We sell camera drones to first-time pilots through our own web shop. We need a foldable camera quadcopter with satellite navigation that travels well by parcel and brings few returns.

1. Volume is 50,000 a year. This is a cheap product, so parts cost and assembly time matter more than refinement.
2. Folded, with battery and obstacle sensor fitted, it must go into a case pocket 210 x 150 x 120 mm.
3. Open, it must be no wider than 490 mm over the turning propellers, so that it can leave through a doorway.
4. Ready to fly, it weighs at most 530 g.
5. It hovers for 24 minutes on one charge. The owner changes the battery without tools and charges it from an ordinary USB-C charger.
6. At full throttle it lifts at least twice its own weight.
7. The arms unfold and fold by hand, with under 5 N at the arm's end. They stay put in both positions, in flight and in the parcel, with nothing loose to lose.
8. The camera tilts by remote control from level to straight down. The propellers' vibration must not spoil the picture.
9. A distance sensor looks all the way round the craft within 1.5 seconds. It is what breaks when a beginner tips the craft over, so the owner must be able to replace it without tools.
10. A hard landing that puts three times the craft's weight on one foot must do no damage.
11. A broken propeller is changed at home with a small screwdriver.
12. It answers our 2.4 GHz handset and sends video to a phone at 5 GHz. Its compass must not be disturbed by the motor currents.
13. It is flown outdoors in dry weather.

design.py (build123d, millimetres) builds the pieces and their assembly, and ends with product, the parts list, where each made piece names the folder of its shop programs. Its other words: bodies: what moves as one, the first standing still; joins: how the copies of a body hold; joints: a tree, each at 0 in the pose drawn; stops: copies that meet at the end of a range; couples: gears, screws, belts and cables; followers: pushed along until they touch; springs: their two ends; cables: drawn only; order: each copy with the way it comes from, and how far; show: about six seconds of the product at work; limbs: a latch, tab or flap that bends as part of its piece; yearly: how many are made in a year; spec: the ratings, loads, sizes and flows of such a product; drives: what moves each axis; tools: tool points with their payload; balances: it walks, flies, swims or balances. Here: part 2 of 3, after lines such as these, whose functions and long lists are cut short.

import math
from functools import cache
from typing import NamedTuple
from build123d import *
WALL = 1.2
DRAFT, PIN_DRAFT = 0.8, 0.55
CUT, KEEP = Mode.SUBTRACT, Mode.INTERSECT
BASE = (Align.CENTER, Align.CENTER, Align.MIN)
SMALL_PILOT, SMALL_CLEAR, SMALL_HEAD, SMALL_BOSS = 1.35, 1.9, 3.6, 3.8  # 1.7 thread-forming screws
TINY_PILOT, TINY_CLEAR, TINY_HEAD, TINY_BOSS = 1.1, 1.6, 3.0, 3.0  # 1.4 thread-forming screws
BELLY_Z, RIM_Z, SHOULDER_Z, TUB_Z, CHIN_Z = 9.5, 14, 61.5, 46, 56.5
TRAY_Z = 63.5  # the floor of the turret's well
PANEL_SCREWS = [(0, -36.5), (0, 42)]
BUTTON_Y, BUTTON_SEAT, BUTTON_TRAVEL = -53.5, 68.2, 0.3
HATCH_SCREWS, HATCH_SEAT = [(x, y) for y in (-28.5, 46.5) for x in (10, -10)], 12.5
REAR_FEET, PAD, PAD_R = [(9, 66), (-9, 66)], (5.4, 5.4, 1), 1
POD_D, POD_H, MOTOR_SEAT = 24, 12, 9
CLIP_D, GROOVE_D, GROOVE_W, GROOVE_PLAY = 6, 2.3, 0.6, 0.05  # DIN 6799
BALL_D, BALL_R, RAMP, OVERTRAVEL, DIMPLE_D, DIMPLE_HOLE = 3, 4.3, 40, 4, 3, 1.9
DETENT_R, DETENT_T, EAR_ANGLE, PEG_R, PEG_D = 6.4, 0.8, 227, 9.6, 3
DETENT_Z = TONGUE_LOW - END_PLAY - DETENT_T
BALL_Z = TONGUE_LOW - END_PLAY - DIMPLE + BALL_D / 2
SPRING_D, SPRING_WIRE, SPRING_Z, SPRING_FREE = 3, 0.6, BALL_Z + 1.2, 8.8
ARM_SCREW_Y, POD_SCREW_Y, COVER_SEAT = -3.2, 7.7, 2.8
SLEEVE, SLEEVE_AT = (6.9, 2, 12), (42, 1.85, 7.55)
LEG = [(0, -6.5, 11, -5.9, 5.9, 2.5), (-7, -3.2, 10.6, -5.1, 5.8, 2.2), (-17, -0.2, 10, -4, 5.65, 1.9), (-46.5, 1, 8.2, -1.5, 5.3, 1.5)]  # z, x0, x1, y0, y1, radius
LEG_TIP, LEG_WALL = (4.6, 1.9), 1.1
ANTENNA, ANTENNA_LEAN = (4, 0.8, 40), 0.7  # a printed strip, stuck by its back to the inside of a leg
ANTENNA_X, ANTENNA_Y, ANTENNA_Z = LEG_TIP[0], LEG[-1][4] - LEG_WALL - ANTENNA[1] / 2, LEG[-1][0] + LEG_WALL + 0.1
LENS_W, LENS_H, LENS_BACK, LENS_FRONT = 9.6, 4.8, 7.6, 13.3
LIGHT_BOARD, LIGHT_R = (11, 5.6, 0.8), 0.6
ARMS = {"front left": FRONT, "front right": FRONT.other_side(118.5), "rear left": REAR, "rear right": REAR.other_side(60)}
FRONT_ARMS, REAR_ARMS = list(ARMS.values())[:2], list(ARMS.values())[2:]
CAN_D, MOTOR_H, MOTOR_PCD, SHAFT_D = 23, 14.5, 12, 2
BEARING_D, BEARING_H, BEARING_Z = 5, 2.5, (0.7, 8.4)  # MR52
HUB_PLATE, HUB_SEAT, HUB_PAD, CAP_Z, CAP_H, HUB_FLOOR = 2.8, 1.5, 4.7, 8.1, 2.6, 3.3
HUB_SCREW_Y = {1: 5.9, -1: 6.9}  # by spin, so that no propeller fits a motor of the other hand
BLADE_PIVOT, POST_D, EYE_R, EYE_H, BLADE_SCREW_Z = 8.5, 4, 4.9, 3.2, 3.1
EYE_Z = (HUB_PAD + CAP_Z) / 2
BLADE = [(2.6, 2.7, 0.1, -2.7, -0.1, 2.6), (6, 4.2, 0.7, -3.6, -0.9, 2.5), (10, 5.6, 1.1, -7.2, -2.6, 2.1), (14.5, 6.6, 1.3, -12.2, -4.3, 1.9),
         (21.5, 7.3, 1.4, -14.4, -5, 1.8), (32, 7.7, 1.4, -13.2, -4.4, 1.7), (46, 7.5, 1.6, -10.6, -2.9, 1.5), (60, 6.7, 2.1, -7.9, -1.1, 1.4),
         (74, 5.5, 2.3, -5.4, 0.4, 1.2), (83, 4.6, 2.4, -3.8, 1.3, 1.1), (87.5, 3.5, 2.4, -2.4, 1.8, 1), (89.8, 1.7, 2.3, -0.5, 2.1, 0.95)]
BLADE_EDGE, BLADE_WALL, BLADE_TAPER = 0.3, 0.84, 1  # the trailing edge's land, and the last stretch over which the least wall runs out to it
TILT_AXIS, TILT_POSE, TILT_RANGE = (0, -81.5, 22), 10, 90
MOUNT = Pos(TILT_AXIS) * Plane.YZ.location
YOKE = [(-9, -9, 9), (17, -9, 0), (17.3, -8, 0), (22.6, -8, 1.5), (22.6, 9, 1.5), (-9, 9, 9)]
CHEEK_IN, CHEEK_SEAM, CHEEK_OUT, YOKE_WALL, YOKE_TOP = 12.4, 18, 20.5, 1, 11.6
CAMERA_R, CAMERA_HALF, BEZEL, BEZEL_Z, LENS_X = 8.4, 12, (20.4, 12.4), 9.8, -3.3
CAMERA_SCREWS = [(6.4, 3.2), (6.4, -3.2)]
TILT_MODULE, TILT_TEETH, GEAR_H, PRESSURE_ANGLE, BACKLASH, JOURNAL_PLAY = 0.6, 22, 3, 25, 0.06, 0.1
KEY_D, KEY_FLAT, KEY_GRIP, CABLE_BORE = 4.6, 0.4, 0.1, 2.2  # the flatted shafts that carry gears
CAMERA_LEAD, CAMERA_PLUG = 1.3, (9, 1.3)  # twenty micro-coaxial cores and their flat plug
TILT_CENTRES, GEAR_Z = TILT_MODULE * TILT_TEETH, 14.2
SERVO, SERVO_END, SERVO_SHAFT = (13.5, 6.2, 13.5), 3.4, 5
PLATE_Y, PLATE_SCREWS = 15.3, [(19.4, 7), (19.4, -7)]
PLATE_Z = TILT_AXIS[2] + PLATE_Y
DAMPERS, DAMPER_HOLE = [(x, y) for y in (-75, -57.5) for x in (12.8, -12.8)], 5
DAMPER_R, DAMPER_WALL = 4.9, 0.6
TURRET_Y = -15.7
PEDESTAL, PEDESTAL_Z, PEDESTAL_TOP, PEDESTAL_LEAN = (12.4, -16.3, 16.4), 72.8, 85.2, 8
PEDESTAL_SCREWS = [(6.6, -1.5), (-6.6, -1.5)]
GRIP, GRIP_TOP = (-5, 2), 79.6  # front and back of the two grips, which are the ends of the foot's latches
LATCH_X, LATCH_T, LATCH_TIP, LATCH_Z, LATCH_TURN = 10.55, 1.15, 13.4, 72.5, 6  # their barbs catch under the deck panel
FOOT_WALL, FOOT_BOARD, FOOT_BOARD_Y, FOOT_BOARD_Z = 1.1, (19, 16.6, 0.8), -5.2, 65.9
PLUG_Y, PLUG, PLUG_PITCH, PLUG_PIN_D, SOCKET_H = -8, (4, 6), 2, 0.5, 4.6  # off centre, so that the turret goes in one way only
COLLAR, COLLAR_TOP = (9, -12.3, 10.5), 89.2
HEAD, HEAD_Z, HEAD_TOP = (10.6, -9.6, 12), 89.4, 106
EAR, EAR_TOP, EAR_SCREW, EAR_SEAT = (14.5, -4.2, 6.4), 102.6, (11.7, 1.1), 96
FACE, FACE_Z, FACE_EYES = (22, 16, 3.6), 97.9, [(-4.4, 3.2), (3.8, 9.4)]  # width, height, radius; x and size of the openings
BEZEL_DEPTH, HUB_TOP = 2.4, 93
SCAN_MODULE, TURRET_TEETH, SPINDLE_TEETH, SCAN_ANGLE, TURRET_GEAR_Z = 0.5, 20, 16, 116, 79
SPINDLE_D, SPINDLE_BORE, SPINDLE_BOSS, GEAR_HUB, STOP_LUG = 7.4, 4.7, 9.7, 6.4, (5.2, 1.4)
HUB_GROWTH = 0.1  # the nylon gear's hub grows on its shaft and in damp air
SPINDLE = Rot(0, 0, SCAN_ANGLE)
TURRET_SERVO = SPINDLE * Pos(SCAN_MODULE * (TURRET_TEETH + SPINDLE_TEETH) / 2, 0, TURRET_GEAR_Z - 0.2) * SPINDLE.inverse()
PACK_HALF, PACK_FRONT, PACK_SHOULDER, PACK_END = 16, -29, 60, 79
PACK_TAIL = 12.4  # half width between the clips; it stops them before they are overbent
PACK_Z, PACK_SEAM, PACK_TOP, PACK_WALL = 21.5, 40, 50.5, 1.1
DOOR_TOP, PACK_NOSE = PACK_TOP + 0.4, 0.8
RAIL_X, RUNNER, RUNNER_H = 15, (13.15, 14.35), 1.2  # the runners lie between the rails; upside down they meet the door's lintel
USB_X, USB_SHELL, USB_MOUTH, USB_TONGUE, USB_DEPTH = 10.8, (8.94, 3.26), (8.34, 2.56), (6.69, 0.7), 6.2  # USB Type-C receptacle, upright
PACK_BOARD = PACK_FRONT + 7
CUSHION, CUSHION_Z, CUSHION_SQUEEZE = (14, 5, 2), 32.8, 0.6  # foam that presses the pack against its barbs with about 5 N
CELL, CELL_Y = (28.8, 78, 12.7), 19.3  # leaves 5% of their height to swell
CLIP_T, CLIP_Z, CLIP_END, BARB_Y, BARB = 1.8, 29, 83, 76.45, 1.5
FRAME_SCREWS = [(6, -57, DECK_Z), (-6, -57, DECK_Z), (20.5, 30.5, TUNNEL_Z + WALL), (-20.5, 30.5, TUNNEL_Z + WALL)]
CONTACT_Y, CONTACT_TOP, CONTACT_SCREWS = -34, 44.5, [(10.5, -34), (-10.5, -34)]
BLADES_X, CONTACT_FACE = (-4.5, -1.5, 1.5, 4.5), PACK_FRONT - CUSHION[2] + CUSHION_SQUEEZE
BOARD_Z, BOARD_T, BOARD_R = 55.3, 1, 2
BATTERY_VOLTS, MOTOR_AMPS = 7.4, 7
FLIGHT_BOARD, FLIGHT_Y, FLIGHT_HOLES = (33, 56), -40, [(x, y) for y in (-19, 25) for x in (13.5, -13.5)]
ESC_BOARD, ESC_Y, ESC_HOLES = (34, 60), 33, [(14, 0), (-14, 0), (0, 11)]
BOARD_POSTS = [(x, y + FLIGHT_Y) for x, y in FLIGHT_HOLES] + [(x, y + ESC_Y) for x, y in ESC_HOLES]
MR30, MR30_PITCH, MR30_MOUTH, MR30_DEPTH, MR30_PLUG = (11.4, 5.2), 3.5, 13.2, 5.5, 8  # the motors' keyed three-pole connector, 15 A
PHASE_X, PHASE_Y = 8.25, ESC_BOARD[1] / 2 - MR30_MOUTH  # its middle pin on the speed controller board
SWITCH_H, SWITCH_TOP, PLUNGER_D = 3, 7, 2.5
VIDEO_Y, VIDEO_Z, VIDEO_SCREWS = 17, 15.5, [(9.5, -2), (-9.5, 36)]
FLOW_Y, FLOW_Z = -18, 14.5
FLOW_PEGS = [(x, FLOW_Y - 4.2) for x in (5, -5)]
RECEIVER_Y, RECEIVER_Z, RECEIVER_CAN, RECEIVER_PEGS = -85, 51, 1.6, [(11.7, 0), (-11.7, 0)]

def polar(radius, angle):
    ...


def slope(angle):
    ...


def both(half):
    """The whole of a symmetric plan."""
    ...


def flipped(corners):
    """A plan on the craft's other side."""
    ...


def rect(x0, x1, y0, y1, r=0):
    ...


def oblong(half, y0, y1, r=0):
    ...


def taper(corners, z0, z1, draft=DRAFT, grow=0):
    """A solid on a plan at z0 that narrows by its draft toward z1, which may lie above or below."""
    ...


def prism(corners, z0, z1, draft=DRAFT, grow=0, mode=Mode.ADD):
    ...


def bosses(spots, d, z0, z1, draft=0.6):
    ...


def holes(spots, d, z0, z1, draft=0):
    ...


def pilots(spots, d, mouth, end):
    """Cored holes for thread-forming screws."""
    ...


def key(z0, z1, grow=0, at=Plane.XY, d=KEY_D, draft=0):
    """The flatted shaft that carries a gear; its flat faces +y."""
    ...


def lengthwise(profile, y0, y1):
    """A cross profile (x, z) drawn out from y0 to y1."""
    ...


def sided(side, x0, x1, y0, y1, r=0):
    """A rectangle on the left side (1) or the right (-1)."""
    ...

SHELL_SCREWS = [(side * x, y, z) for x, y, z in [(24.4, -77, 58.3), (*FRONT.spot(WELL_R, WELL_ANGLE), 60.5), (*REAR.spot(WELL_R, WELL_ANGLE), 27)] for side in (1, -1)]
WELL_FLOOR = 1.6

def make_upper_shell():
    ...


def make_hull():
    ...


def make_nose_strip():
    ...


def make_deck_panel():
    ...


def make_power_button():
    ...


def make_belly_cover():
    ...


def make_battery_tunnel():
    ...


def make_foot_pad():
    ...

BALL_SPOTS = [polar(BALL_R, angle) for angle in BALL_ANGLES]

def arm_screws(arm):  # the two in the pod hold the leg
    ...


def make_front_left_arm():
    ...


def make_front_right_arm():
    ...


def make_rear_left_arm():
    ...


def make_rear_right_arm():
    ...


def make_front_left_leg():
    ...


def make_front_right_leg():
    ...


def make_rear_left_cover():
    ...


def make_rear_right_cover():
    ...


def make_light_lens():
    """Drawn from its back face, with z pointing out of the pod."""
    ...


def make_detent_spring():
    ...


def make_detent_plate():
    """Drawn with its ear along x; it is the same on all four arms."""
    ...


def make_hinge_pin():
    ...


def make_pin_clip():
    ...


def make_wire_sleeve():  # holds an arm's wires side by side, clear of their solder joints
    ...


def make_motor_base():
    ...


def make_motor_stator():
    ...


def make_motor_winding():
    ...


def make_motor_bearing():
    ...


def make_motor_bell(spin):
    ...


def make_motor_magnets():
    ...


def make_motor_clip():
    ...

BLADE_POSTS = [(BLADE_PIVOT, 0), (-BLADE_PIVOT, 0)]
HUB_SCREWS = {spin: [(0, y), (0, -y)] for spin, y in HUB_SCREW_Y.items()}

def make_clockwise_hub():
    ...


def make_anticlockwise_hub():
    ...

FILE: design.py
def make_hub_cap():
    with BuildPart() as cap:
        with BuildSketch(Plane.XY.offset(CAP_Z)):
            SlotCenterToCenter(2 * BLADE_PIVOT - 1, 7.4)
        extrude(amount=CAP_H, taper=2)
        chamfer(cap.faces().sort_by(Axis.Z)[-1].edges(), 0.4)
        with BuildSketch(Plane.XY.offset(CAP_Z + CAP_H)):
            SlotCenterToCenter(2 * BLADE_PIVOT - 1, 5.2)
        extrude(amount=-0.2, taper=30, mode=CUT)
        bosses(BLADE_POSTS, POST_D, CAP_Z, HUB_PAD)
        pilots(BLADE_POSTS, SMALL_PILOT, HUB_PAD, CAP_Z + 1.5)
    return cap.part


def camber(row):
    """The leading edge, the highest point of the mean line, and the trailing edge of a blade section."""
    x, y0, z0, y1, z1, _ = row
    lead, trail = Vector(x, y0, z0), Vector(x, y1, z1)
    return lead, lead + (trail - lead) * 0.4 + Vector(0, 0, 0.09 * max(y0 - y1 - 5.4, 0)), trail


@cache
def blade():
    """An anticlockwise blade, along x from its pivot: a cambered aerofoil with a round nose, thickest at a quarter of its chord."""
    sections = []
    for row in BLADE:
        lead, middle, trail = camber(row)
        shoulder = trail + (middle - trail).normalized() * min(BLADE_TAPER, (lead - trail).length / 4)
        spine = [lead, lead, lead + (middle - lead) / 3, middle, shoulder, trail]
        halves = [0.1, 0.48 * row[-1], 0.52 * row[-1], 0.58 * row[-1], BLADE_WALL / 2, BLADE_EDGE / 2]
        upper, lower = ([point + Vector(0, 0, side * half) for point, half in zip(spine, halves)] for side in (1, -1))
        tail = [upper[-2], upper[-1], lower[-1], lower[-2]]
        sections.append(Wire([Edge.make_bezier(*upper[:-1]), *(Edge.make_line(a, b) for a, b in zip(tail, tail[1:])), Edge.make_bezier(*lower[-2::-1]), Edge.make_line(lower[0], upper[0])]))
    with BuildPart() as part:
        with BuildSketch():
            Circle(EYE_R)
        extrude(amount=EYE_H / 2, both=True, taper=2)
        add(Solid.make_loft(sections))
        Hole(POST_D / 2 + 0.07)
    return part.part


def make_anticlockwise_blade():
    return blade()


def make_clockwise_blade():
    return mirror(blade(), Plane.XZ)


# ---------------------------------------------------------------- gears and servos

def gear_face(module, teeth):
    """Involute teeth; one stands on +x."""
    pitch = module * teeth / 2
    base, tip, root = pitch * math.cos(math.radians(PRESSURE_ANGLE)), pitch + module, pitch - 1.25 * module
    radii = [max(root, base) + (tip - max(root, base)) * k / 4 for k in range(5)]

    def involute(r):
        angle = math.acos(min(base / r, 1))
        return math.degrees(math.tan(angle) - angle)

    def flank(r, side, middle):
        return polar(r, middle + side * (90 / teeth - math.degrees(BACKLASH / 4 / pitch) + involute(pitch) - involute(r)))

    with BuildSketch() as face:
        with BuildLine():
            for k in range(teeth):
                middle, after = 360 * k / teeth, 360 * (k + 1) / teeth
                Spline(*(flank(r, -1, middle) for r in radii))
                Line(flank(tip, -1, middle), flank(tip, 1, middle))
                Spline(*(flank(r, 1, middle) for r in radii[::-1]))
                Polyline(flank(radii[0], 1, middle), *([flank(root, 1, middle), flank(root, -1, after)] if root < base else []), flank(radii[0], -1, after))
        make_face()
    return face.sketch


def make_servo_gear():
    with BuildPart() as gear:
        extrude(gear_face(TILT_MODULE, TILT_TEETH), GEAR_H)
        add(key(0, GEAR_H, -KEY_GRIP / 2), mode=CUT)
    return gear.part


def make_turret_gear():
    """Its hub runs in the pedestal's roof. The lug meets the spindle's boss 3 degrees beyond each end of the scan, so no hand winds the lead up."""
    top, (reach, width) = PEDESTAL_TOP - 0.1 - TURRET_GEAR_Z, STOP_LUG
    with BuildPart() as gear:
        extrude(gear_face(SCAN_MODULE, TURRET_TEETH), GEAR_H)
        bosses([(0, 0)], GEAR_HUB, GEAR_H, top, 0)
        chamfer(gear.faces().sort_by(Axis.Z)[-1].edges(), 0.2)
        with Locations(Rot(0, 0, -180 / TURRET_TEETH)):
            prism(rect(0, reach, -width / 2, width / 2), GEAR_H, top - 1.2, 0)
        add(key(0, top, -KEY_GRIP / 2), mode=CUT)
    return gear.part


def make_spindle_gear():
    """Gear and hollow spindle in one; pressed into the head's hub, it also keeps the head on."""
    shoulder, top = HEAD_Z - TURRET_GEAR_Z, HUB_TOP - TURRET_GEAR_Z
    with BuildPart() as gear:
        extrude(gear_face(SCAN_MODULE, SPINDLE_TEETH), GEAR_H)
        bosses([(0, 0)], SPINDLE_D, GEAR_H, shoulder, PIN_DRAFT)
        add(key(shoulder, top, d=SPINDLE_D - 0.2, draft=PIN_DRAFT))
        chamfer(gear.faces().sort_by(Axis.Z)[-1].edges(), 0.2)
        holes([(0, 0)], SPINDLE_BORE + 0.15, 0, top, PIN_DRAFT)
    return gear.part


def make_camera_gear():
    with BuildPart() as gear:
        extrude(gear_face(TILT_MODULE, TILT_TEETH), GEAR_H)
        add(key(CAMERA_HALF - 2.4 - GEAR_Z, 0, at=Plane.XY.rotated((0, 0, 90))))
        holes([(0, 0)], CABLE_BORE, -5, GEAR_H)
    return gear.part


def make_camera_bush():
    """Slit, so that it goes over the camera's lead from the side."""
    with BuildPart() as bush:
        Cylinder(3.4, 1, align=BASE)
        add(key(1, 1 + GEAR_Z - CAMERA_HALF + 2.4, at=Plane.XY.rotated((0, 0, 90))))
        Hole(CABLE_BORE / 2)
        prism(rect(0, 4, -CAMERA_LEAD / 2, CAMERA_LEAD / 2), 0, 7, 0, grow=0.05, mode=CUT)
    return bush.part


def make_servo_case():
    with BuildPart() as case:
        prism(rect(-SERVO_END, SERVO[0] - SERVO_END, -SERVO[1] / 2, SERVO[1] / 2, 0.6), -SERVO[2], 0, 0)
        holes([(0, 0)], 3.04, -3, 0)
    return case.part


def make_servo_output():
    with BuildPart() as output:
        bosses([(0, 0)], 3, -2.9, 0.1, 0)
        add(key(0.1, SERVO_SHAFT))
    return output.part


# ---------------------------------------------------------------- camera

def camera_body(inset, side):
    """One half of the camera's barrel, drawn with z along its line of sight."""
    with BuildPart() as body:
        Cylinder(CAMERA_R - inset, 2 * CAMERA_HALF + 2, rotation=(0, 90, 0))
        if not inset:  # a bead near each end
            with Locations((CAMERA_HALF - 1, 0), (1 - CAMERA_HALF, 0)):
                Torus(CAMERA_R - 0.2, 0.4, rotation=(0, 90, 0))
        prism(oblong(CAMERA_HALF - 1.8 * inset, -12, 12), 0, side * 12, mode=KEEP)
        if side > 0:
            prism(oblong(BEZEL[0] / 2, -BEZEL[1] / 2, BEZEL[1] / 2, 2.6), 2, BEZEL_Z - 2.3 * inset, 1.5, grow=0.2 - inset)
    return body.part


def camera_trunnions():
    axis = Plane((0, 0, 0), x_dir=(0, 1, 0), z_dir=(1, 0, 0))
    return [key(end - 2.6, end + 2.6, -KEY_GRIP / 2, axis) for end in (CAMERA_HALF, -CAMERA_HALF)]


WINDOW = oblong(BEZEL[0] / 2 - 1.2, 1.2 - BEZEL[1] / 2, BEZEL[1] / 2 - 1.2, 1.5)
WINDOW_Z = BEZEL_Z - 1.4


def make_camera_front():
    with BuildPart() as front:
        add(camera_body(0, 1))
        add(camera_body(1.1, 1), mode=CUT)
        bosses(CAMERA_SCREWS, TINY_BOSS + 0.2, WINDOW_Z - 0.5, 0)
        pilots(CAMERA_SCREWS, TINY_PILOT, 0, 4.5)
        # Four ribs hold the module's square lens holder level
        for x in (LENS_X - 2.6, LENS_X + 2.6):
            for side in (1, -1):
                add(taper(rect(x - 0.65, x + 0.65, *sorted((side * 3.98, side * 8))), WINDOW_Z, 0.4, PIN_DRAFT) & camera_body(0.5, 1))
        prism(WINDOW, BEZEL_Z, WINDOW_Z, 0, mode=CUT)
        holes([(LENS_X, 0)], 7.2, 5, BEZEL_Z)
        add(camera_trunnions(), mode=CUT)
    return front.part


def make_camera_back():
    with BuildPart() as inside:
        bosses(CAMERA_SCREWS, TINY_HEAD + 2.2, -9, 0)
        bosses([(LENS_X, 3.8), (LENS_X, -3.8)], 2, -9, -2.6)
        add(camera_body(0.5, -1), mode=KEEP)
    with BuildPart() as back:
        add(camera_body(0, -1))
        add(camera_body(1.1, -1), mode=CUT)
        add(inside.part)
        holes(CAMERA_SCREWS, TINY_HEAD + 0.2, -9, -WALL, 0.6)
        holes(CAMERA_SCREWS, TINY_CLEAR, -2, 0)
        add(camera_trunnions(), mode=CUT)
    return back.part


def make_camera_window():
    with BuildPart() as window:
        prism(WINDOW, WINDOW_Z, WINDOW_Z + 1, 0, grow=-0.1)
        holes([(LENS_X, 0)], 7.4, WINDOW_Z + 1, WINDOW_Z, 35)
    return window.part


def make_camera_module():
    with BuildPart() as module:
        prism(oblong(5.5, -5.5, 5.5, 0.5), -2.6, -1.8, 0)
        prism(oblong(4, -4, 4, 0.5), -1.8, 2.6, 0)
        bosses([(0, 0)], 8, 2.6, WINDOW_Z - 1.13, 0)
        bosses([(0, 0)], 7, WINDOW_Z - 1.13, WINDOW_Z - 0.1, 0)
        holes([(0, 0)], 5.4, WINDOW_Z - 0.1, WINDOW_Z - 0.9, 50)
        with Locations((0, 0, WINDOW_Z - 2.6)):
            Sphere(2.3)
    return module.part


def camera_gap():
    """The room between the cheeks, which a slide forms."""
    front = CAMERA_R + 0.4
    corners = [(-30, -CHEEK_IN - 0.3), (front, -CHEEK_IN + 0.1), (front, CHEEK_IN - 0.1), (-30, CHEEK_IN + 0.3)]
    return Solid.extrude(Face(Wire.make_polygon([(x, -20, z) for x, z in corners])), (0, 40, 0))


def yoke_bays(grow=0):
    """The servo's bay and the coring behind it; both open into the right cheek."""
    servo = rect(TILT_CENTRES - SERVO[1] / 2, TILT_CENTRES + SERVO[1] / 2, -SERVO_END, SERVO[0] - SERVO_END)
    behind = rect(17.8, 21.4, -6.6, 7.8, 0.6)
    return [taper(servo, -CHEEK_SEAM - 1, GEAR_Z + GEAR_H - SERVO_SHAFT, 0.52, 0.32 + grow), taper(behind, -CHEEK_SEAM - 1, CHEEK_IN, 0.52, grow),
            taper(rect(10.2, 16.4, -7.8, -4.7, 0.6), -CHEEK_SEAM - 1, CHEEK_IN, 0.52, grow)]


def yoke_top():
    return Plane((0, YOKE_TOP, 0), x_dir=(1, 0, 0), z_dir=(0, 1, 0))


def make_camera_yoke():
    with BuildPart() as yoke:
        prism(YOKE, 0, CHEEK_SEAM, 0.55, grow=0.18)
        prism(rect(CAMERA_R + 0.4, 22.5, 7, YOKE_TOP + 0.15), 0, CHEEK_IN + WALL, 0.55)
        prism(YOKE, CHEEK_SEAM, CHEEK_IN + WALL, 0.55, grow=-YOKE_WALL, mode=CUT)
        mirror(about=Plane.XY)
        add([camera_gap(), *yoke_bays()], mode=CUT)
        holes([(0, 0)], KEY_D + JOURNAL_PLAY, -CHEEK_SEAM, CHEEK_SEAM)
        # The right bearing is slotted to pass the camera's plug
        prism(rect(KEY_D / 2 - CAMERA_PLUG[0], 0, -CAMERA_PLUG[1] / 2, CAMERA_PLUG[1] / 2), -CHEEK_SEAM, 0, 0, grow=0.25, mode=CUT)
        holes([(TILT_CENTRES, 0)], KEY_D + 0.8, 0, CHEEK_SEAM)
        prism(rect(10, 16.6, 6, 12), -CHEEK_SEAM - 1, -CHEEK_IN - WALL, 1, mode=CUT)
        # Posts for the damper plate
        with Locations(yoke_top()):
            bosses(PLATE_SCREWS, SMALL_BOSS, -0.5, PLATE_Y - YOKE_TOP)
            bosses([(11.5, 0)], 2.6, -0.5, PLATE_Y - YOKE_TOP)
            pilots(PLATE_SCREWS, SMALL_PILOT, PLATE_Y - YOKE_TOP, -1.2)
    return yoke.part


@cache
def cheek_cap(finger):
    with BuildPart() as cap:
        prism(YOKE, CHEEK_SEAM, CHEEK_OUT, 2)
        chamfer(cap.faces().sort_by(Axis.Z)[-1].edges(), 0.3)
        prism(YOKE, CHEEK_SEAM, CHEEK_OUT - 1.5, 0, grow=-YOKE_WALL - 0.1, mode=CUT)
        holes([(0, 0)], 10.5, CHEEK_OUT, CHEEK_OUT - 0.55, 55)
        prism(rect(5, 9, 8.4, 11), CHEEK_OUT, CHEEK_OUT - 1.2, 0, mode=CUT)
        if finger:  # holds the servo in its bay, and two pins keep the bush in
            bosses([(0, 2.6), (0, -2.6)], 1.8, CHEEK_OUT - 1.5, GEAR_Z + 1.25)
            bosses([(TILT_CENTRES, -1.5)], 3, CHEEK_OUT - 1.5, SERVO[2] + SERVO_SHAFT - GEAR_Z - GEAR_H + 0.05)
        else:  # thrust pads behind the gears
            bosses([(0, 0), (TILT_CENTRES, 0)], 3.4, CHEEK_OUT - 1.5, GEAR_Z + GEAR_H + 0.25)
    return cap.part


def make_left_cheek_cap():
    return cheek_cap(False)


def make_right_cheek_cap():
    return mirror(cheek_cap(True), Plane.XY)


PLATE_HOLES = [(z, x + TILT_AXIS[1]) for x, z in PLATE_SCREWS]


def make_damper_plate():
    with BuildPart() as plate:
        prism(both([(16.8, -79, 3.5), (16.8, -71.6, 2), (11, -69.6, 2), (11, -63, 2), (16.8, -61, 2), (16.8, -53.5, 3.5)]), 0, WALL, 0)
        holes(DAMPERS, DAMPER_HOLE, 0, WALL)
        holes(PLATE_HOLES, SMALL_CLEAR, 0, WALL)
    return plate.part


def make_damper():
    """Stands on the plate; its necks sit in the plate and in the nose's floor."""
    high, neck = TUB_Z - PLATE_Z - WALL, DAMPER_HOLE / 2
    bore, head = neck - DAMPER_WALL, neck + 0.7
    lower = [(bore, 1.7), (bore, -WALL - 1.4), (neck, -WALL - 1.4), (head, -WALL - 0.5), (head, -WALL), (neck, -WALL), (neck, 0), (head, 0), (head, 0.5), (neck, 0.5), (neck, 1.1)]
    upper = [(r, high - z) for r, z in lower]
    with BuildPart() as damper:
        with BuildSketch(Plane.XZ):
            with BuildLine():
                Polyline(*lower)
                Polyline(*upper)
                ThreePointArc(lower[-1], (DAMPER_R, high / 2), upper[-1])
                ThreePointArc(lower[0], (DAMPER_R - DAMPER_WALL, high / 2), upper[0])
            make_face()
        revolve(axis=Axis.Z)
    return damper.part


# ---------------------------------------------------------------- turret

def pedestal_bevel(inset=0):
    """The facet along the pedestal's front top edge."""
    return Plane((0, COLLAR[1] - 1, PEDESTAL_TOP), z_dir=(0, -1, 0.85)).offset(-inset)


def pedestal_room(inset=1.1):
    return taper(oblong(*PEDESTAL, 3.2), PEDESTAL_Z, PEDESTAL_TOP - inset, PEDESTAL_LEAN, -inset).split(pedestal_bevel(inset), Keep.BOTTOM)


def grip_notches():
    return [taper(sided(side, 10, 15, *GRIP), PEDESTAL_Z - 1, GRIP_TOP + 0.3, 0.6, 0.35) for side in (1, -1)]


def make_turret_pedestal():
    x, y, z = TURRET_SERVO.position
    with BuildPart() as pedestal:
        prism(oblong(*PEDESTAL, 3.2), PEDESTAL_Z, PEDESTAL_TOP, PEDESTAL_LEAN)
        chamfer(pedestal.faces().sort_by(Axis.Z)[-1].edges(), 0.5)
        # The raised shield on its front
        prism(oblong(10.2, PEDESTAL[1] - 0.4, -8), PEDESTAL_Z, PEDESTAL_TOP - 1.5, PEDESTAL_LEAN)
        split(bisect_by=pedestal_bevel(), keep=Keep.BOTTOM)
        add([pedestal_room(), *grip_notches()], mode=CUT)
        # Screw bosses, a post that holds the servo down, and a rib that clocks the collar
        board = FOOT_BOARD_Z + FOOT_BOARD[2]
        bosses(PEDESTAL_SCREWS, TINY_BOSS + 0.4, PEDESTAL_TOP - 0.5, board, PIN_DRAFT)
        pilots(PEDESTAL_SCREWS, TINY_PILOT, board, board + 4.5)
        bosses([(x + 8, y)], 2.2, PEDESTAL_TOP - 0.5, z + 0.05)
        prism(oblong(5.5, COLLAR[1] + 1.9, COLLAR[1] + 3), PEDESTAL_TOP, PEDESTAL_TOP + 1.4, 2)
        # The bearings of both gears lie in this one piece; they run in damping grease
        low = TURRET_GEAR_Z + GEAR_H + 0.15
        bosses([(0, 0)], SPINDLE_BOSS, PEDESTAL_TOP - 0.5, low)
        bosses([(0, 0)], SPINDLE_BOSS, PEDESTAL_TOP, HEAD_Z - 0.05)
        holes([(0, 0)], SPINDLE_D + JOURNAL_PLAY, low, HEAD_Z, PIN_DRAFT)
        holes([(x, y)], GEAR_HUB + HUB_GROWTH + JOURNAL_PLAY, PEDESTAL_TOP - 2, PEDESTAL_TOP)
    return pedestal.part


def plug_plan(grow=0):
    return rect(-PLUG[0] / 2 - grow, PLUG[0] / 2 + grow, PLUG_Y - PLUG[1] / 2 - grow, PLUG_Y + PLUG[1] / 2 + grow)


def foot_body(inset=0):
    return taper(oblong(*PEDESTAL, 3.2), PEDESTAL_Z, TRAY_Z + inset, 1, -0.1 - inset)


def latch_notch(side):
    return taper(sided(side, LATCH_X - 0.1, 15, GRIP[0] - 1.2, GRIP[1] + 1.2), PEDESTAL_Z, TRAY_Z, 0.6)


def make_turret_foot():
    """Closes the pedestal from below. Only the grips show."""
    floor, outer = TRAY_Z + FOOT_WALL, LATCH_X + LATCH_T
    sx, sy, sz = TURRET_SERVO.position
    pocket = rect(sx - SERVO_END, sx - SERVO_END + SERVO[0], sy - SERVO[1] / 2, sy + SERVO[1] / 2)
    steps = [(PEDESTAL[0] + 0.3 - 0.4 * k - back, GRIP_TOP - 2.3 * (3 - k) + rise) for k in range(3) for back, rise in ((0, 0.2), (0.04, 2.3))]
    latch = [(LATCH_X - 1, TRAY_Z), (outer, TRAY_Z), (outer + 0.06, LATCH_Z - 3.2), (LATCH_TIP, LATCH_Z - 0.5), (LATCH_TIP, LATCH_Z), (steps[0][0], LATCH_Z),
             *steps[1:], (LATCH_X + 0.16, GRIP_TOP), (LATCH_X, floor), (LATCH_X - 1, floor)]
    with BuildPart() as foot:
        add(foot_body())
        add([foot_body(FOOT_WALL), latch_notch(1), latch_notch(-1)], mode=CUT)
        for side in (1, -1):
            add(lengthwise([(side * x, z) for x, z in latch], *GRIP) & taper(oblong(20, *GRIP), TRAY_Z, GRIP_TOP + 1, PIN_DRAFT))
        prism(pocket, floor, 70.5, 0.6, grow=1.25)
        prism(pocket, 71, sz - SERVO[2], 0.6, grow=0.2, mode=CUT)
        bosses(PEDESTAL_SCREWS, TINY_HEAD + 2, floor, FOOT_BOARD_Z)
        holes(PEDESTAL_SCREWS, TINY_HEAD, TRAY_Z, FOOT_BOARD_Z - 1)
        holes(PEDESTAL_SCREWS, TINY_CLEAR, TRAY_Z, FOOT_BOARD_Z)
        # The skirt guards the pins and finds the socket before they do
        mouth = BOARD_Z + BOARD_T + 0.8
        prism(plug_plan(1.45), TRAY_Z, mouth, 0.6)
        prism(plug_plan(0.35), mouth, floor, 0.6, mode=CUT)
        prism(plug_plan(0.75), mouth, mouth + 0.8, 30, mode=CUT)
    return foot.part


PLUG_PINS = [(PLUG_PITCH * x, PLUG_Y + PLUG_PITCH * y) for x in (-0.5, 0.5) for y in (-1, 0, 1)]


def make_turret_plug():
    low = BOARD_Z + BOARD_T + SOCKET_H + 0.2
    with BuildPart() as plug:
        prism(plug_plan(), low, FOOT_BOARD_Z, 0)
        bosses(PLUG_PINS, PLUG_PIN_D, low, low - 3.2, 0)
    return plug.part


def make_turret_socket():  # its sprung contacts are drawn closed on the pins
    top = BOARD_Z + BOARD_T + SOCKET_H
    with BuildPart() as socket:
        prism(plug_plan(), top - SOCKET_H, top, 0)
        holes(PLUG_PINS, PLUG_PIN_D, top, top - 3.8)
        holes(PLUG_PINS, 2.6 * PLUG_PIN_D, top, top - 0.8, 30)
    return socket.part


def make_turret_collar():
    half, front, back = COLLAR
    with BuildPart() as collar:
        prism(oblong(*COLLAR, 2.5), PEDESTAL_TOP, COLLAR_TOP, 3)
        chamfer(collar.faces().sort_by(Axis.Z)[-1].edges(), 0.4)
        prism(oblong(*COLLAR, 2.5), PEDESTAL_TOP, COLLAR_TOP - WALL, 0, grow=-1.8, mode=CUT)
        holes([(0, 0)], SPINDLE_BOSS + 0.1, PEDESTAL_TOP, COLLAR_TOP)
        flutes = [(2.2 * k, y) for k in range(-3, 4) for y in (front, back)] + [(x, 2.2 * k - 1) for k in range(-3, 5) for x in (half, -half)]
        holes(flutes, 1.3, COLLAR_TOP, PEDESTAL_TOP + 0.8, 1)
    return collar.part


def head_plan(ears=True):
    (half, front, back), (out, start, end) = HEAD, EAR
    ear = [(half, start - 0.6, 0), (out, start + 1.2, 0.6), (out, end - 1.2, 0.6), (half, end + 0.6, 0)] if ears else []
    return both([(half, front, 0.6), *ear, (half, back, 3.4)])


EAR_SCREWS = [EAR_SCREW, (-EAR_SCREW[0], EAR_SCREW[1])]


def make_turret_base():
    floor = HEAD_Z + WALL
    with BuildPart() as base:
        prism(head_plan(), HEAD_Z, floor, 0)
        # The spindle's hub, screw bosses and the sensor's slot
        bosses([(0, 0)], SPINDLE_BOSS, floor, HUB_TOP)
        add(SPINDLE * key(HEAD_Z, HUB_TOP, -KEY_GRIP / 2, d=SPINDLE_D - 0.2, draft=PIN_DRAFT), mode=CUT)
        bosses(EAR_SCREWS, TINY_BOSS, floor, EAR_SEAT)
        pilots(EAR_SCREWS, TINY_PILOT, EAR_SEAT, floor)
        for side in (1, -1):
            prism(sided(side, 6.4, 9.1, -3.9, -1.7), floor, HUB_TOP + 3, PIN_DRAFT)
        prism(oblong(8.1, -4.5, -2.85), HUB_TOP, HUB_TOP + 4, 0, mode=CUT)
    return base.part


def head_room(inset=1.1):
    with BuildPart() as room:
        prism(head_plan(False), HEAD_Z, HEAD_TOP - inset, grow=-inset)
        fillet(room.faces().sort_by(Axis.Z)[-1].edges().filter_by(Axis.Y), 2.6 - inset)
        prism(oblong(EAR[0], EAR[1] + 0.6, EAR[2] - 0.6, 2), HEAD_Z, EAR_SEAT + 1.1 - inset, grow=-inset)
    return room.part


def head_notch():
    return taper(oblong(FACE[0] / 2 - 2.4, HEAD[1] - 5, HEAD[1] + 2), HEAD_Z, FACE_Z + FACE[1] / 2 - 2.2)


def make_turret_cover():
    floor = HEAD_Z + WALL
    with BuildPart() as cover:
        prism(head_plan(False), floor, HEAD_TOP)
        fillet(cover.faces().sort_by(Axis.Z)[-1].edges().filter_by(lambda e: e.center().Y > HEAD[1] + 1), 2.6)
        prism(head_plan(), floor, EAR_TOP, DRAFT + 0.1, grow=-0.02)
        add([head_room(), head_notch()], mode=CUT)
        holes(EAR_SCREWS, TINY_HEAD + 0.1, HEAD_TOP, EAR_SEAT + WALL, 0.6)
        holes(EAR_SCREWS, TINY_CLEAR, EAR_SEAT, EAR_TOP)
        with BuildSketch(Plane.XY.offset(HEAD_TOP)):
            Rectangle(7.6, 3.2)
            Rectangle(4.4, 5.4)
        extrude(amount=-2, mode=CUT)
    return cover.part

def make_turret_bezel():
    """Drawn on the head's front, with z along the sensor's line of sight."""
    width, high, r = FACE
    with BuildPart() as bezel:
        with BuildSketch():
            RectangleRounded(width, high, r)
        extrude(amount=BEZEL_DEPTH, taper=2)
        chamfer(bezel.faces().sort_by(Axis.Z)[-1].edges(), 0.3)
        prism(oblong(width / 2, -high / 2, high / 2, r), 0, BEZEL_DEPTH, 0, grow=-1.4, mode=CUT)
    return bezel.part


def make_turret_face():
    width, high, r = FACE
    with BuildPart() as face:
        prism(oblong(width / 2, -high / 2, high / 2, r), 0, 1, 0, grow=-1.5)
        for x, d in FACE_EYES:
            holes([(x, 0)], d, 0, 1)
    return face.part


def make_range_sensor():
    """Drawn from the back of its board, with z along its line of sight."""
    with BuildPart() as sensor:
        prism(oblong(8, HUB_TOP - FACE_Z, 6), 0, 0.9, 0)
        for x, d in FACE_EYES:
            bosses([(x, 0)], d - 0.4, 0.9, 6.2, 0)
            bosses([(x, 0)], 0.7 * d, 6.2, 6.9, 40)
    return sensor.part


# ---------------------------------------------------------------- battery and electronics

PACK = both([(PACK_HALF, PACK_FRONT, 2), (PACK_HALF, PACK_SHOULDER, 0), (PACK_TAIL, PACK_SHOULDER, 0), (PACK_TAIL, PACK_END, 2)])


def pack_body(z, inset=0):
    """The case or the lid, from the seam to z; its nose has a lead-in."""
    way = math.copysign(1, z - PACK_SEAM)
    nose = Plane((0, PACK_FRONT + 0.2 + PACK_NOSE, z), z_dir=(0, -1, way)).offset(-0.95 * inset)
    return taper(PACK, PACK_SEAM, z - way * inset, 0.6, -inset).split(nose, Keep.BOTTOM)


def pack_ports():
    """Openings in the front for the contact blades and for the USB-C receptacle, whose mouth lies flush."""
    ports = [(0, 12.4, 4.8), (USB_X, USB_SHELL[1] + 0.4, USB_SHELL[0] + 0.4)]
    return [taper(rect(x - wide / 2, x + wide / 2, PACK_FRONT - 3, PACK_FRONT + 2), PACK_SEAM, PACK_SEAM + way * high / 2, 0.6) for x, wide, high in ports for way in (1, -1)]


def make_battery_case():
    inner = PACK_HALF - CLIP_T
    clip = [(inner, PACK_SHOULDER - 0.6, 0), (PACK_HALF, PACK_SHOULDER - 0.6, 0), (PACK_HALF, BARB_Y - 3.2, 0), (PACK_HALF + BARB, BARB_Y - 0.6, 0), (PACK_HALF + BARB, BARB_Y, 0),
            (PACK_HALF, BARB_Y, 0), (PACK_HALF, CLIP_END - 3, 0), (PACK_HALF + 0.8, CLIP_END - 2, 0), (PACK_HALF + 0.8, CLIP_END, 0), (inner, CLIP_END, 0)]
    with BuildPart() as case:
        add(pack_body(PACK_Z))
        for corners in (clip, flipped(clip)):
            prism(corners, PACK_SEAM, CLIP_Z, 0.6)
        inside, outside = RUNNER
        runner = [(inside, PACK_FRONT + 1.2, 0), (outside - 0.5, PACK_FRONT + 1.2, 0), (outside, PACK_FRONT + 4, 0), (outside, PACK_SHOULDER - 2, 0), (inside, PACK_SHOULDER - 2, 0)]
        for corners in (runner, flipped(runner)):
            prism(corners, PACK_Z, PACK_Z - RUNNER_H, 1)
        add([pack_body(PACK_Z, PACK_WALL), *pack_ports()], mode=CUT)
        # Ribs that stand above the rim and locate the lid for welding
        front, side = PACK_FRONT + PACK_WALL, PACK_TAIL - PACK_WALL - 0.1
        for x0, x1, y0, y1 in ((side - 1.2, side, 66, 72), (-side, 1.2 - side, 66, 72), (-12, -9, front + 0.1, front + 1.3)):
            prism(rect(x0, x1, y0, y1), PACK_Z + PACK_WALL, PACK_SEAM, 0.6, grow=0.4)
            prism(rect(x0, x1, y0, y1), PACK_SEAM, PACK_SEAM + 2, 3)
    return case.part


def make_battery_lid():
    with BuildPart() as lid:
        add(pack_body(PACK_TOP))
        add([pack_body(PACK_TOP, PACK_WALL), *pack_ports()], mode=CUT)
    return lid.part


def make_cell():
    with BuildPart() as cell:
        Box(*CELL, align=BASE)
        fillet(cell.edges().filter_by(Axis.Y), 1.5)
    return cell.part


def make_protection_module():
    with BuildPart() as module:
        prism(oblong(14, PACK_BOARD, PACK_BOARD + 1), PACK_Z + PACK_WALL, PACK_TOP - PACK_WALL - 0.2, 0)
        prism(oblong(7, PACK_FRONT + 1.2, PACK_BOARD), PACK_SEAM - 3.2, PACK_SEAM + 3.2, 0)
        prism(oblong(9, PACK_BOARD - 1.6, PACK_BOARD), 26, 32, 0)
        mouth = Plane((USB_X, PACK_FRONT + 0.05, PACK_SEAM), x_dir=(0, 0, 1), z_dir=(0, 1, 0))
        with BuildSketch(mouth):
            SlotOverall(*USB_SHELL)
        extrude(amount=PACK_BOARD - mouth.origin.Y)
        with BuildSketch(mouth):
            SlotOverall(*USB_MOUTH)
        extrude(amount=USB_DEPTH, mode=CUT)
        with BuildSketch(mouth.offset(USB_DEPTH)):
            Rectangle(*USB_TONGUE)
        extrude(amount=-4.45)
        for x in BLADES_X:  # the sprung forks are drawn closed on the blades
            prism(rect(x - 0.3, x + 0.3, PACK_FRONT, PACK_FRONT + 5.4), PACK_SEAM - 2.1, PACK_SEAM + 2.1, 0, mode=CUT)
    return module.part


def make_contact_block():
    with BuildPart() as block:
        prism(oblong(7.6, CONTACT_Y - 2.5, CONTACT_FACE, 0.5), CUSHION_Z - 3, CONTACT_TOP, 0)
        prism(oblong(12.8, CONTACT_Y - 2.3, CONTACT_Y + 2.3, 2), CONTACT_TOP - 1.4, CONTACT_TOP, 0)
        for x in BLADES_X:
            prism(rect(x - 0.3, x + 0.3, CONTACT_FACE, PACK_FRONT + 5), PACK_SEAM - 1.9, PACK_SEAM + 1.9, 0)
        holes(CONTACT_SCREWS, SMALL_CLEAR, PACK_SEAM, CONTACT_TOP)
    return block.part


def make_battery_cushion():
    with BuildPart() as cushion:
        with BuildSketch():
            RectangleRounded(*CUSHION[:2], PAD_R)
        extrude(amount=CUSHION[2])
    return cushion.part


def mr30_nose(y0, y1):
    """The keyed section that an MR30 plug and socket share."""
    half, high = MR30[0] / 2 - 0.7, MR30[1] - 0.7
    return lengthwise([(-half, 0.7), (half - 1, 0.7), (half, 1.7), (half, high - 1), (half - 1, high), (-half, high)], y0, y1)


def make_motor_socket():
    """Drawn about its middle pin, with its mouth toward -y; the contacts are left out."""
    with BuildPart() as socket:
        prism(oblong(MR30[0] / 2, -MR30_MOUTH, -1.6), 0, MR30[1], 0)
        prism(oblong(7.6, -11.2, -8.8), 0, 1.6, 0)
        for x in (-MR30_PITCH, 0, MR30_PITCH):
            prism(rect(x - 0.75, x + 0.75, -1.6, 0.75), 0, MR30[1] / 2 + 0.75, 0)
        add(mr30_nose(-MR30_MOUTH, MR30_DEPTH - MR30_MOUTH), mode=CUT)
    return socket.part


def make_motor_plug():
    with BuildPart() as plug:
        prism(oblong(MR30[0] / 2, -MR30_MOUTH - MR30_PLUG, -MR30_MOUTH, 0.8), 0.1, MR30[1] - 0.1, 0)
        add(mr30_nose(-MR30_MOUTH, MR30_DEPTH - MR30_MOUTH - 0.3))
    return plug.part


def bare_board(size, screws, thickness=BOARD_T, r=BOARD_R):
    with BuildPart() as board:
        with BuildSketch():
            RectangleRounded(*size, r)
        extrude(amount=thickness)
        if screws:
            holes(screws, 2, 0, thickness)
    return board.part


def make_flight_board():
    return bare_board(FLIGHT_BOARD, FLIGHT_HOLES)


def make_speed_controller_board():
    return bare_board(ESC_BOARD, ESC_HOLES)


FOOT_BOARD_HOLES = [(x, y - FOOT_BOARD_Y) for x, y in PEDESTAL_SCREWS]


def make_turret_board():
    return bare_board(FOOT_BOARD[:2], FOOT_BOARD_HOLES, FOOT_BOARD[2])


def make_light_board():
    return bare_board(LIGHT_BOARD[:2], [], LIGHT_BOARD[2], LIGHT_R)


def make_switch_body():
    with BuildPart() as body:
        Box(4.5, 4.5, SWITCH_H, align=BASE)
        holes([(0, 0)], PLUNGER_D + 0.1, SWITCH_H - 1.5, SWITCH_H)
    return body.part


def make_switch_plunger():
    with BuildPart() as plunger:
        bosses([(0, 0)], PLUNGER_D, SWITCH_H - 1.5 + BUTTON_TRAVEL, SWITCH_TOP, 0)
    return plunger.part


def make_video_module():
    with BuildPart() as module:
        prism(oblong(12.5, VIDEO_Y - 22, VIDEO_Y + 22, 1.5), VIDEO_Z, VIDEO_Z + 1, 0)
        prism(oblong(11, VIDEO_Y - 15, VIDEO_Y + 15, 1), VIDEO_Z - 3.4, VIDEO_Z, 0)
        prism(oblong(9, VIDEO_Y - 10, VIDEO_Y + 13, 1), VIDEO_Z + 1, VIDEO_Z + 3, 0)
        prism(rect(-10, 6, VIDEO_Y - 21.5, VIDEO_Y - 17.5), VIDEO_Z + 1, VIDEO_Z + 3.6, 0)
        holes(VIDEO_SCREWS, 2, VIDEO_Z, VIDEO_Z + 1)
    return module.part


def make_flow_camera():
    with BuildPart() as camera:
        prism(oblong(6.5, -6, 6, 1), 0, 0.8, 0)
        prism(oblong(3, 1.5, 5.5), 0.8, 3.4, 0)
        bosses([(0, 0)], 7, 0, -4.4, 0)
        holes([(0, 0)], 4.6, -4.4, -3.6, 50)
        holes([(x, y - FLOW_Y) for x, y in FLOW_PEGS], 1.4, 0, 0.8)
    return camera.part


def make_satellite_receiver():
    with BuildPart() as receiver:
        prism(oblong(9, -9, 9, 1), 0, RECEIVER_CAN, 0)
        prism(oblong(14, -10, 10, 1), RECEIVER_CAN, RECEIVER_CAN + 0.8, 0)
        prism(oblong(9, -9, 9, 2), RECEIVER_CAN + 0.8, 6.2, 0)
        holes(RECEIVER_PEGS, 2, 0, 3)
    return receiver.part


def make_antenna():
    with BuildPart() as antenna:
        Box(*ANTENNA, align=BASE)
    return antenna.part


def screw(d, length, head, high, point):
    """A cross-recessed pan head screw; point is the length of its tip."""
    tip = 0.1 * d if point > d / 2 else d / 2 - point
    with BuildPart() as part:
        with BuildSketch(Plane.XZ):
            Polygon((0, -length), (tip, -length), (d / 2, point - length), (d / 2, 0), (head / 2, 0), (head / 2, 0.55 * high), (0.33 * head, high), (0, high), align=None)
        revolve(axis=Axis.Z)
        with BuildSketch(Plane.XY.offset(high)):
            Rectangle(0.55 * head, 0.14 * head)
            Rectangle(0.14 * head, 0.55 * head)
        extrude(amount=-0.55 * high, mode=CUT)
    return part.part


def make_tapping_screw(d, length):
    return screw(d, length, 1.9 * d, 0.83 * d, 0.8 * d)


def make_m2_screw():
    return screw(2, 4, 4, 1.6, 0.24)


def make_motor_screw():
    """Its washer head spreads the 200 N of 0.08 N m over the pod's floor, at 13 MPa."""
    with BuildPart() as part:
        add(make_m2_screw())
        Cylinder(2.5, 0.4, align=BASE)
    return part.part


def make_detent_ball():
    with BuildPart() as ball:
        Sphere(BALL_D / 2)
    return ball.part


# ---------------------------------------------------------------- where the copies stand

UPSIDE = Rot(180, 0, 0)
FACING = Rot(90, 0, 0)  # z toward the nose
OUTWARD = Plane.YZ.location  # z along an arm
CAMERA = Pos(TILT_AXIS) * Rot(90 + TILT_POSE, 0, 0)
TILT_SERVO = MOUNT * Pos(TILT_CENTRES, 0, GEAR_Z + GEAR_H - SERVO_SHAFT) * Rot(0, 0, 90)
TURRET = Pos(0, TURRET_Y)
SCAN_SERVO = TURRET * TURRET_SERVO
HEAD_FRONT = TURRET * Pos(0, HEAD[1] + (FACE_Z - HEAD_Z - WALL) * slope(DRAFT), FACE_Z) * Rot(90 - DRAFT, 0, 0)
SWITCH = Pos(0, BUTTON_Y, BOARD_Z + BOARD_T)
MOTORS = [arm.motor(z=MOTOR_SEAT) for arm in ARMS.values()]
ROTORS = [Pos(at.position) * Rot(0, 0, arm.propeller) for at, arm in zip(MOTORS, ARMS.values())]
HUBS = [at * Pos(0, 0, MOTOR_H) for at in ROTORS]
EYES = [(arm.spin, hub * Rot(0, 0, turn) * Pos(BLADE_PIVOT, 0, EYE_Z)) for arm, hub in zip(ARMS.values(), HUBS) for turn in (0, 180)]
LENSES = [arm.motor(LENS_BACK, 0, WALL + LENS_H / 2) * OUTWARD for arm in ARMS.values()]
BALLS = [arm.place(x, y) for arm in ARMS.values() for x, y in BALL_SPOTS]
SIDES = [(math.copysign(1, arm.pivot[0]), math.copysign(1, arm.pivot[1])) for arm in ARMS.values()]
MOTOR_SOCKETS = [Pos(side * PHASE_X, ESC_Y + end * PHASE_Y, BOARD_Z + BOARD_T) * Rot(0, 0, 90 + 90 * end) for side, end in SIDES]


def meshed(teeth, toward):
    """The turn that sets a gear's gap against a tooth that comes from that direction."""
    return Rot(0, 0, toward + 180 / teeth)


TILT_PHASE = (TILT_POSE + 180 / TILT_TEETH) % (360 / TILT_TEETH) - 180 / TILT_TEETH
TILT_OUTPUT = TILT_SERVO * meshed(TILT_TEETH, 90 - TILT_PHASE)
SCAN_OUTPUT = SCAN_SERVO * meshed(TURRET_TEETH, SCAN_ANGLE)
ON_SHAFT = Pos(0, 0, SERVO_SHAFT - GEAR_H)

if __name__ == "__main__":
    small, tiny, m2 = make_tapping_screw(1.7, 5), make_tapping_screw(1.4, 5), make_m2_screw()
    longer, shell_screw = make_tapping_screw(1.7, 6), make_tapping_screw(2, 8)
    pin, ball, spring, lens, light = make_hinge_pin(), make_detent_ball(), make_detent_spring(), make_light_lens(), make_light_board()
    base, stator, winding, bearing = make_motor_base(), make_motor_stator(), make_motor_winding(), make_motor_bearing()
    magnets, clip, cap = make_motor_magnets(), make_motor_clip(), make_hub_cap()
    right_bell, left_bell, right_hub, left_hub = make_motor_bell(-1), make_motor_bell(1), make_clockwise_hub(), make_anticlockwise_hub()
    left_blade, right_blade, antenna, pad = make_anticlockwise_blade(), make_clockwise_blade(), make_antenna(), make_foot_pad()
    servo, output, sleeve, damper, cell = make_servo_case(), make_servo_output(), make_wire_sleeve(), make_damper(), make_cell()
    detent_plate, pin_clip, motor_screw = make_detent_plate(), make_pin_clip(), make_motor_screw()
    motor_socket, motor_plug = make_motor_socket(), make_motor_plug()
    assembly = Compound(children=[
        Location() * make_hull(),  # Hull-1
        Location() * make_upper_shell(),  # Upper shell-1
        Location() * make_nose_strip(),  # Nose strip-1
        Location() * make_deck_panel(),  # Deck panel-1
        Location() * make_power_button(),  # Power button-1
        Location() * make_belly_cover(),  # Belly cover-1
        Location() * make_battery_tunnel(),  # Battery tunnel-1
        ARMS["front left"].place() * make_front_left_arm(),  # Front left arm-1
        ARMS["front right"].place() * make_front_right_arm(),  # Front right arm-1
        ARMS["rear left"].place() * make_rear_left_arm(),  # Rear left arm-1
        ARMS["rear right"].place() * make_rear_right_arm(),  # Rear right arm-1
        ARMS["front left"].place() * make_front_left_leg(),  # Front left leg-1
        ARMS["front right"].place() * make_front_right_leg(),  # Front right leg-1
        ARMS["rear left"].place() * make_rear_left_cover(),  # Rear left cover-1
        ARMS["rear right"].place() * make_rear_right_cover(),  # Rear right cover-1
        *[arm.place() * pin for arm in ARMS.values()],  # Hinge pin
        *[arm.place(z=DETENT_Z) * Rot(0, 0, arm.hand * EAR_ANGLE) * detent_plate for arm in ARMS.values()],  # Detent plate
        *[arm.place(z=DETENT_Z - GROOVE_W) * pin_clip for arm in ARMS.values()],  # Pin clip
        *[at * Pos(0, 0, BALL_Z) * ball for at in BALLS],  # Detent ball
        *[at * Pos(0, 0, SPRING_Z) * spring for at in BALLS],  # Detent spring
        *[arm.place(*SLEEVE_AT) * OUTWARD * sleeve for arm in ARMS.values()],  # Wire sleeve
        *[at * lens for at in LENSES],  # Light lens
        *[at * Pos(0, (LIGHT_BOARD[1] - LENS_H) / 2, -LIGHT_BOARD[2]) * light for at in LENSES],  # Light board
        *[arm.motor(ANTENNA_X, ANTENNA_Y, ANTENNA_Z) * Rot(-arm.hand * ANTENNA_LEAN, 0, 0) * antenna for arm in FRONT_ARMS],  # Antenna
        *[arm.motor(*LEG_TIP, LEG[-1][0] - PAD[2]) * pad for arm in FRONT_ARMS],  # Foot pad
        *[Pos(x, y) * pad for x, y in REAR_FEET],  # Foot pad
        *[at * base for at in MOTORS],  # Motor base
        *[at * stator for at in MOTORS],  # Motor stator
        *[at * winding for at in MOTORS],  # Motor winding
        *[at * Pos(0, 0, z) * bearing for at in MOTORS for z in BEARING_Z],  # Motor bearing
        *[at * right_bell for arm, at in zip(ARMS.values(), ROTORS) if arm.spin < 0],  # Clockwise bell
        *[at * left_bell for arm, at in zip(ARMS.values(), ROTORS) if arm.spin > 0],  # Anticlockwise bell
        *[at * magnets for at in ROTORS],  # Motor magnets
        *[at * Pos(0, 0, 0.22) * clip for at in ROTORS],  # Motor clip
        *[at * right_hub for arm, at in zip(ARMS.values(), HUBS) if arm.spin < 0],  # Clockwise hub
        *[at * left_hub for arm, at in zip(ARMS.values(), HUBS) if arm.spin > 0],  # Anticlockwise hub
        *[at * cap for at in HUBS],  # Hub cap
        *[at * right_blade for spin, at in EYES if spin < 0],  # Clockwise blade
        *[at * left_blade for spin, at in EYES if spin > 0],  # Anticlockwise blade
        MOUNT * make_camera_yoke(),  # Camera yoke-1
        MOUNT * make_left_cheek_cap(),  # Left cheek cap-1
        MOUNT * make_right_cheek_cap(),  # Right cheek cap-1
        CAMERA * make_camera_front(),  # Camera front-1
        CAMERA * make_camera_back(),  # Camera back-1
        CAMERA * make_camera_window(),  # Camera window-1
        CAMERA * Pos(LENS_X, 0) * make_camera_module(),  # Camera module-1
        MOUNT * Pos(0, 0, GEAR_Z) * Rot(0, 0, TILT_POSE) * make_camera_gear(),  # Camera gear-1
        MOUNT * Pos(0, 0, -GEAR_Z - 1) * Rot(0, 0, TILT_POSE) * make_camera_bush(),  # Camera bush-1
        TILT_OUTPUT * ON_SHAFT * make_servo_gear(),  # Servo gear-1
        TILT_SERVO * servo,  # Tilt servo-1
        TILT_OUTPUT * output,  # Tilt servo output-1
        Pos(0, 0, PLATE_Z) * make_damper_plate(),  # Damper plate-1
        *[Pos(x, y, PLATE_Z + WALL) * damper for x, y in DAMPERS],  # Damper
        TURRET * make_turret_pedestal(),  # Turret pedestal-1
        TURRET * make_turret_foot(),  # Turret foot-1
        TURRET * Pos(0, FOOT_BOARD_Y, FOOT_BOARD_Z) * make_turret_board(),  # Turret board-1
        TURRET * make_turret_plug(),  # Turret plug-1
        TURRET * make_turret_socket(),  # Turret socket-1
        TURRET * make_turret_collar(),  # Turret collar-1
        TURRET * make_turret_base(),  # Turret base-1
        TURRET * make_turret_cover(),  # Turret cover-1
        HEAD_FRONT * make_turret_bezel(),  # Turret bezel-1
        HEAD_FRONT * make_turret_face(),  # Turret face-1
        TURRET * Pos(0, -2.85, FACE_Z) * FACING * make_range_sensor(),  # Range sensor-1
        TURRET * Pos(0, 0, TURRET_GEAR_Z) * SPINDLE * make_spindle_gear(),  # Spindle gear-1
        SCAN_OUTPUT * Pos(0, 0, TURRET_GEAR_Z - TURRET_SERVO.position.Z) * make_turret_gear(),  # Turret gear-1
        SCAN_SERVO * servo,  # Scan servo-1
        SCAN_OUTPUT * output,  # Scan servo output-1
        Location() * make_battery_case(),  # Battery case-1
        Location() * make_battery_lid(),  # Battery lid-1
        *[Pos(0, CELL_Y, PACK_Z + PACK_WALL + k * CELL[2]) * cell for k in range(2)],  # Cell
        Location() * make_protection_module(),  # Protection module-1
        Location() * make_contact_block(),  # Contact block-1
        Pos(0, CONTACT_FACE + CUSHION[2], CUSHION_Z) * FACING * make_battery_cushion(),  # Battery cushion-1
        Pos(0, FLIGHT_Y, BOARD_Z) * make_flight_board(),  # Flight board-1
        Pos(0, ESC_Y, BOARD_Z) * make_speed_controller_board(),  # Speed controller board-1
        *[at * motor_socket for at in MOTOR_SOCKETS],  # Motor socket
        *[at * motor_plug for at in MOTOR_SOCKETS],  # Motor plug
        SWITCH * make_switch_body(),  # Power switch-1
        SWITCH * make_switch_plunger(),  # Switch plunger-1
        Location() * make_video_module(),  # Video module-1
        Pos(0, FLOW_Y, FLOW_Z) * make_flow_camera(),  # Flow camera-1
        Pos(0, RECEIVER_Y, RECEIVER_Z) * make_satellite_receiver(),  # Satellite receiver-1
        *[at * Pos(*polar(MOTOR_PCD / 2, 45 + 90 * k), -WALL) * UPSIDE * motor_screw for at in MOTORS for k in range(4)],  # Motor screw
        *[at * Pos(x, y, HUB_SEAT) * m2 for arm, at in zip(ARMS.values(), HUBS) for x, y in HUB_SCREWS[arm.spin]],  # Hub screw
        *[at * Pos(x, y, BLADE_SCREW_Z) * UPSIDE * longer for at in HUBS for x, y in BLADE_POSTS],  # Blade screw
        *[arm.place(x, y, COVER_SEAT - WALL) * UPSIDE * longer for arm in ARMS.values() for x, y in arm_screws(arm)],  # Arm screw
        *[Pos(x, y, z - WELL_FLOOR) * UPSIDE * shell_screw for x, y, z in SHELL_SCREWS],  # Shell screw
        *[Pos(x, y, TRAY_Z - WALL) * UPSIDE * longer for x, y in PANEL_SCREWS],  # Panel screw
        *[TURRET * Pos(x, y, FOOT_BOARD_Z - 1) * UPSIDE * tiny for x, y in PEDESTAL_SCREWS],  # Pedestal screw
        *[Pos(x, y, HATCH_SEAT - WALL) * UPSIDE * small for x, y in HATCH_SCREWS],  # Belly screw
        *[Pos(at) * small for at in FRAME_SCREWS],  # Tunnel screw
        *[Pos(x, y, BOARD_Z + BOARD_T) * small for x, y in BOARD_POSTS],  # Board screw
        *[Pos(x, y, CONTACT_TOP - 1.4) * UPSIDE * longer for x, y in CONTACT_SCREWS],  # Contact screw
        *[Pos(x, y, VIDEO_Z + 1) * small for x, y in VIDEO_SCREWS],  # Video screw
        *[Pos(x, y, PLATE_Z + WALL) * small for x, y in PLATE_HOLES],  # Plate screw
        *[CAMERA * Pos(x, y, -WALL) * UPSIDE * tiny for x, y in CAMERA_SCREWS],  # Camera screw
        *[TURRET * Pos(x, y, EAR_SEAT + WALL) * tiny for x, y in EAR_SCREWS],  # Head screw
    ])


# ---------------------------------------------------------------- the product

GREY, DARK, BLACK = "#55575a plastic", "#3a3b3e plastic", "#232325 plastic"
MOTOR = f"brushless outrunner motor 1806, 1500 rpm/V, {BATTERY_VOLTS} V {MOTOR_AMPS} A, hub threads {2 * HUB_SCREW_Y[1]} or {2 * HUB_SCREW_Y[-1]} mm apart"
TILT_DRIVE, SCAN_DRIVE = "micro servo 1.7 g, 5 V 0.2 A, 120 degrees", "micro servo 1.7 g, 5 V 0.2 A, 300 degrees"
PUSH_SWITCH = "tactile push switch 4.5 x 4.5 x 7, 12 V 50 mA"


def made(material, finish, *names, **more):
    return {name: {"folder": name.lower().replace(" ", "_"), "material": material, "finish": finish, **more} for name in names}


def bought(name, material, finish, grams, **more):
    return {"bought": name, "material": material, "finish": finish, "grams": grams, **more}


def screws(size, *names):
    return {name: {"bought": size, "finish": "blackened steel"} for name in names}


def m2_holes(spots, z0, z1):
    return [{"male": False, "d": 2, "pitch": 0.4, "from": [x, y, z0], "to": [x, y, z1]} for x, y in spots]


def copies(name, count, group=0):
    """The names of a piece's copies, taken count at a time."""
    return [f"{name}-{group * count + k + 1}" for k in range(count)]


def xyz(place, *offset):
    return [round(v, 3) for v in (place * Pos(*offset) if offset else place).position]


pieces = {
    **made("ABS", GREY, "Hull", "Upper shell", "Nose strip", "Deck panel", "Power button", "Belly cover", "Battery case", "Battery lid",
           "Front left arm", "Front right arm", "Rear left arm", "Rear right arm", "Front left leg", "Front right leg", "Rear left cover", "Rear right cover",
           "Turret pedestal", "Turret base", "Turret cover"),
    **made("ABS", DARK, "Camera yoke", "Left cheek cap", "Right cheek cap", "Camera front", "Camera back", "Turret collar", "Turret face"),
    **made("ABS", BLACK, "Battery tunnel", "Damper plate"),
    **made("acetal (POM)", GREY, "Turret foot"),
    **made("ABS", "#2f78b4 plastic", "Turret bezel"),
    **made("PA6-GF30", BLACK, "Clockwise hub", "Anticlockwise hub", "Hub cap"),
    **made("PA6-GF30", DARK, "Clockwise blade", "Anticlockwise blade"),
    **made("acetal (POM)", "white plastic", "Camera gear", "Camera bush", "Spindle gear"),
    **made("PA6", "#e4dfcf plastic", "Servo gear", "Turret gear"),
    **made("PC", "clear", "Light lens"),
    **made("acrylic", "#444648 plastic", "Camera window"),
    **made("silicone", "black rubber", "Damper"),
    **made("rubber", "black rubber", "Foot pad"),
    **made("foam", "black rubber", "Battery cushion"),
    **made("steel DC01", "blackened steel", "Detent plate"),
    **made("stainless steel 304", "stainless steel", "Hinge pin"),
    **made("spring steel", "steel", "Detent spring"),
    **made("FR4", "green", "Flight board", "Speed controller board", "Turret board", "Light board"),
    "Pin clip": {"bought": f"DIN6799 {GROOVE_D}", "flexible": True},
    "Detent ball": {"bought": f"BALL {BALL_D}"},
    "Wire sleeve": bought("heat-shrink sleeve 4.8 mm, adhesive lined", "PVC", BLACK, 0.1),
    "Motor base": bought(MOTOR, "aluminium", "black anodised aluminium", 1.4, threads=m2_holes([polar(MOTOR_PCD / 2, 45 + 90 * k) for k in range(4)], 0, 3)),
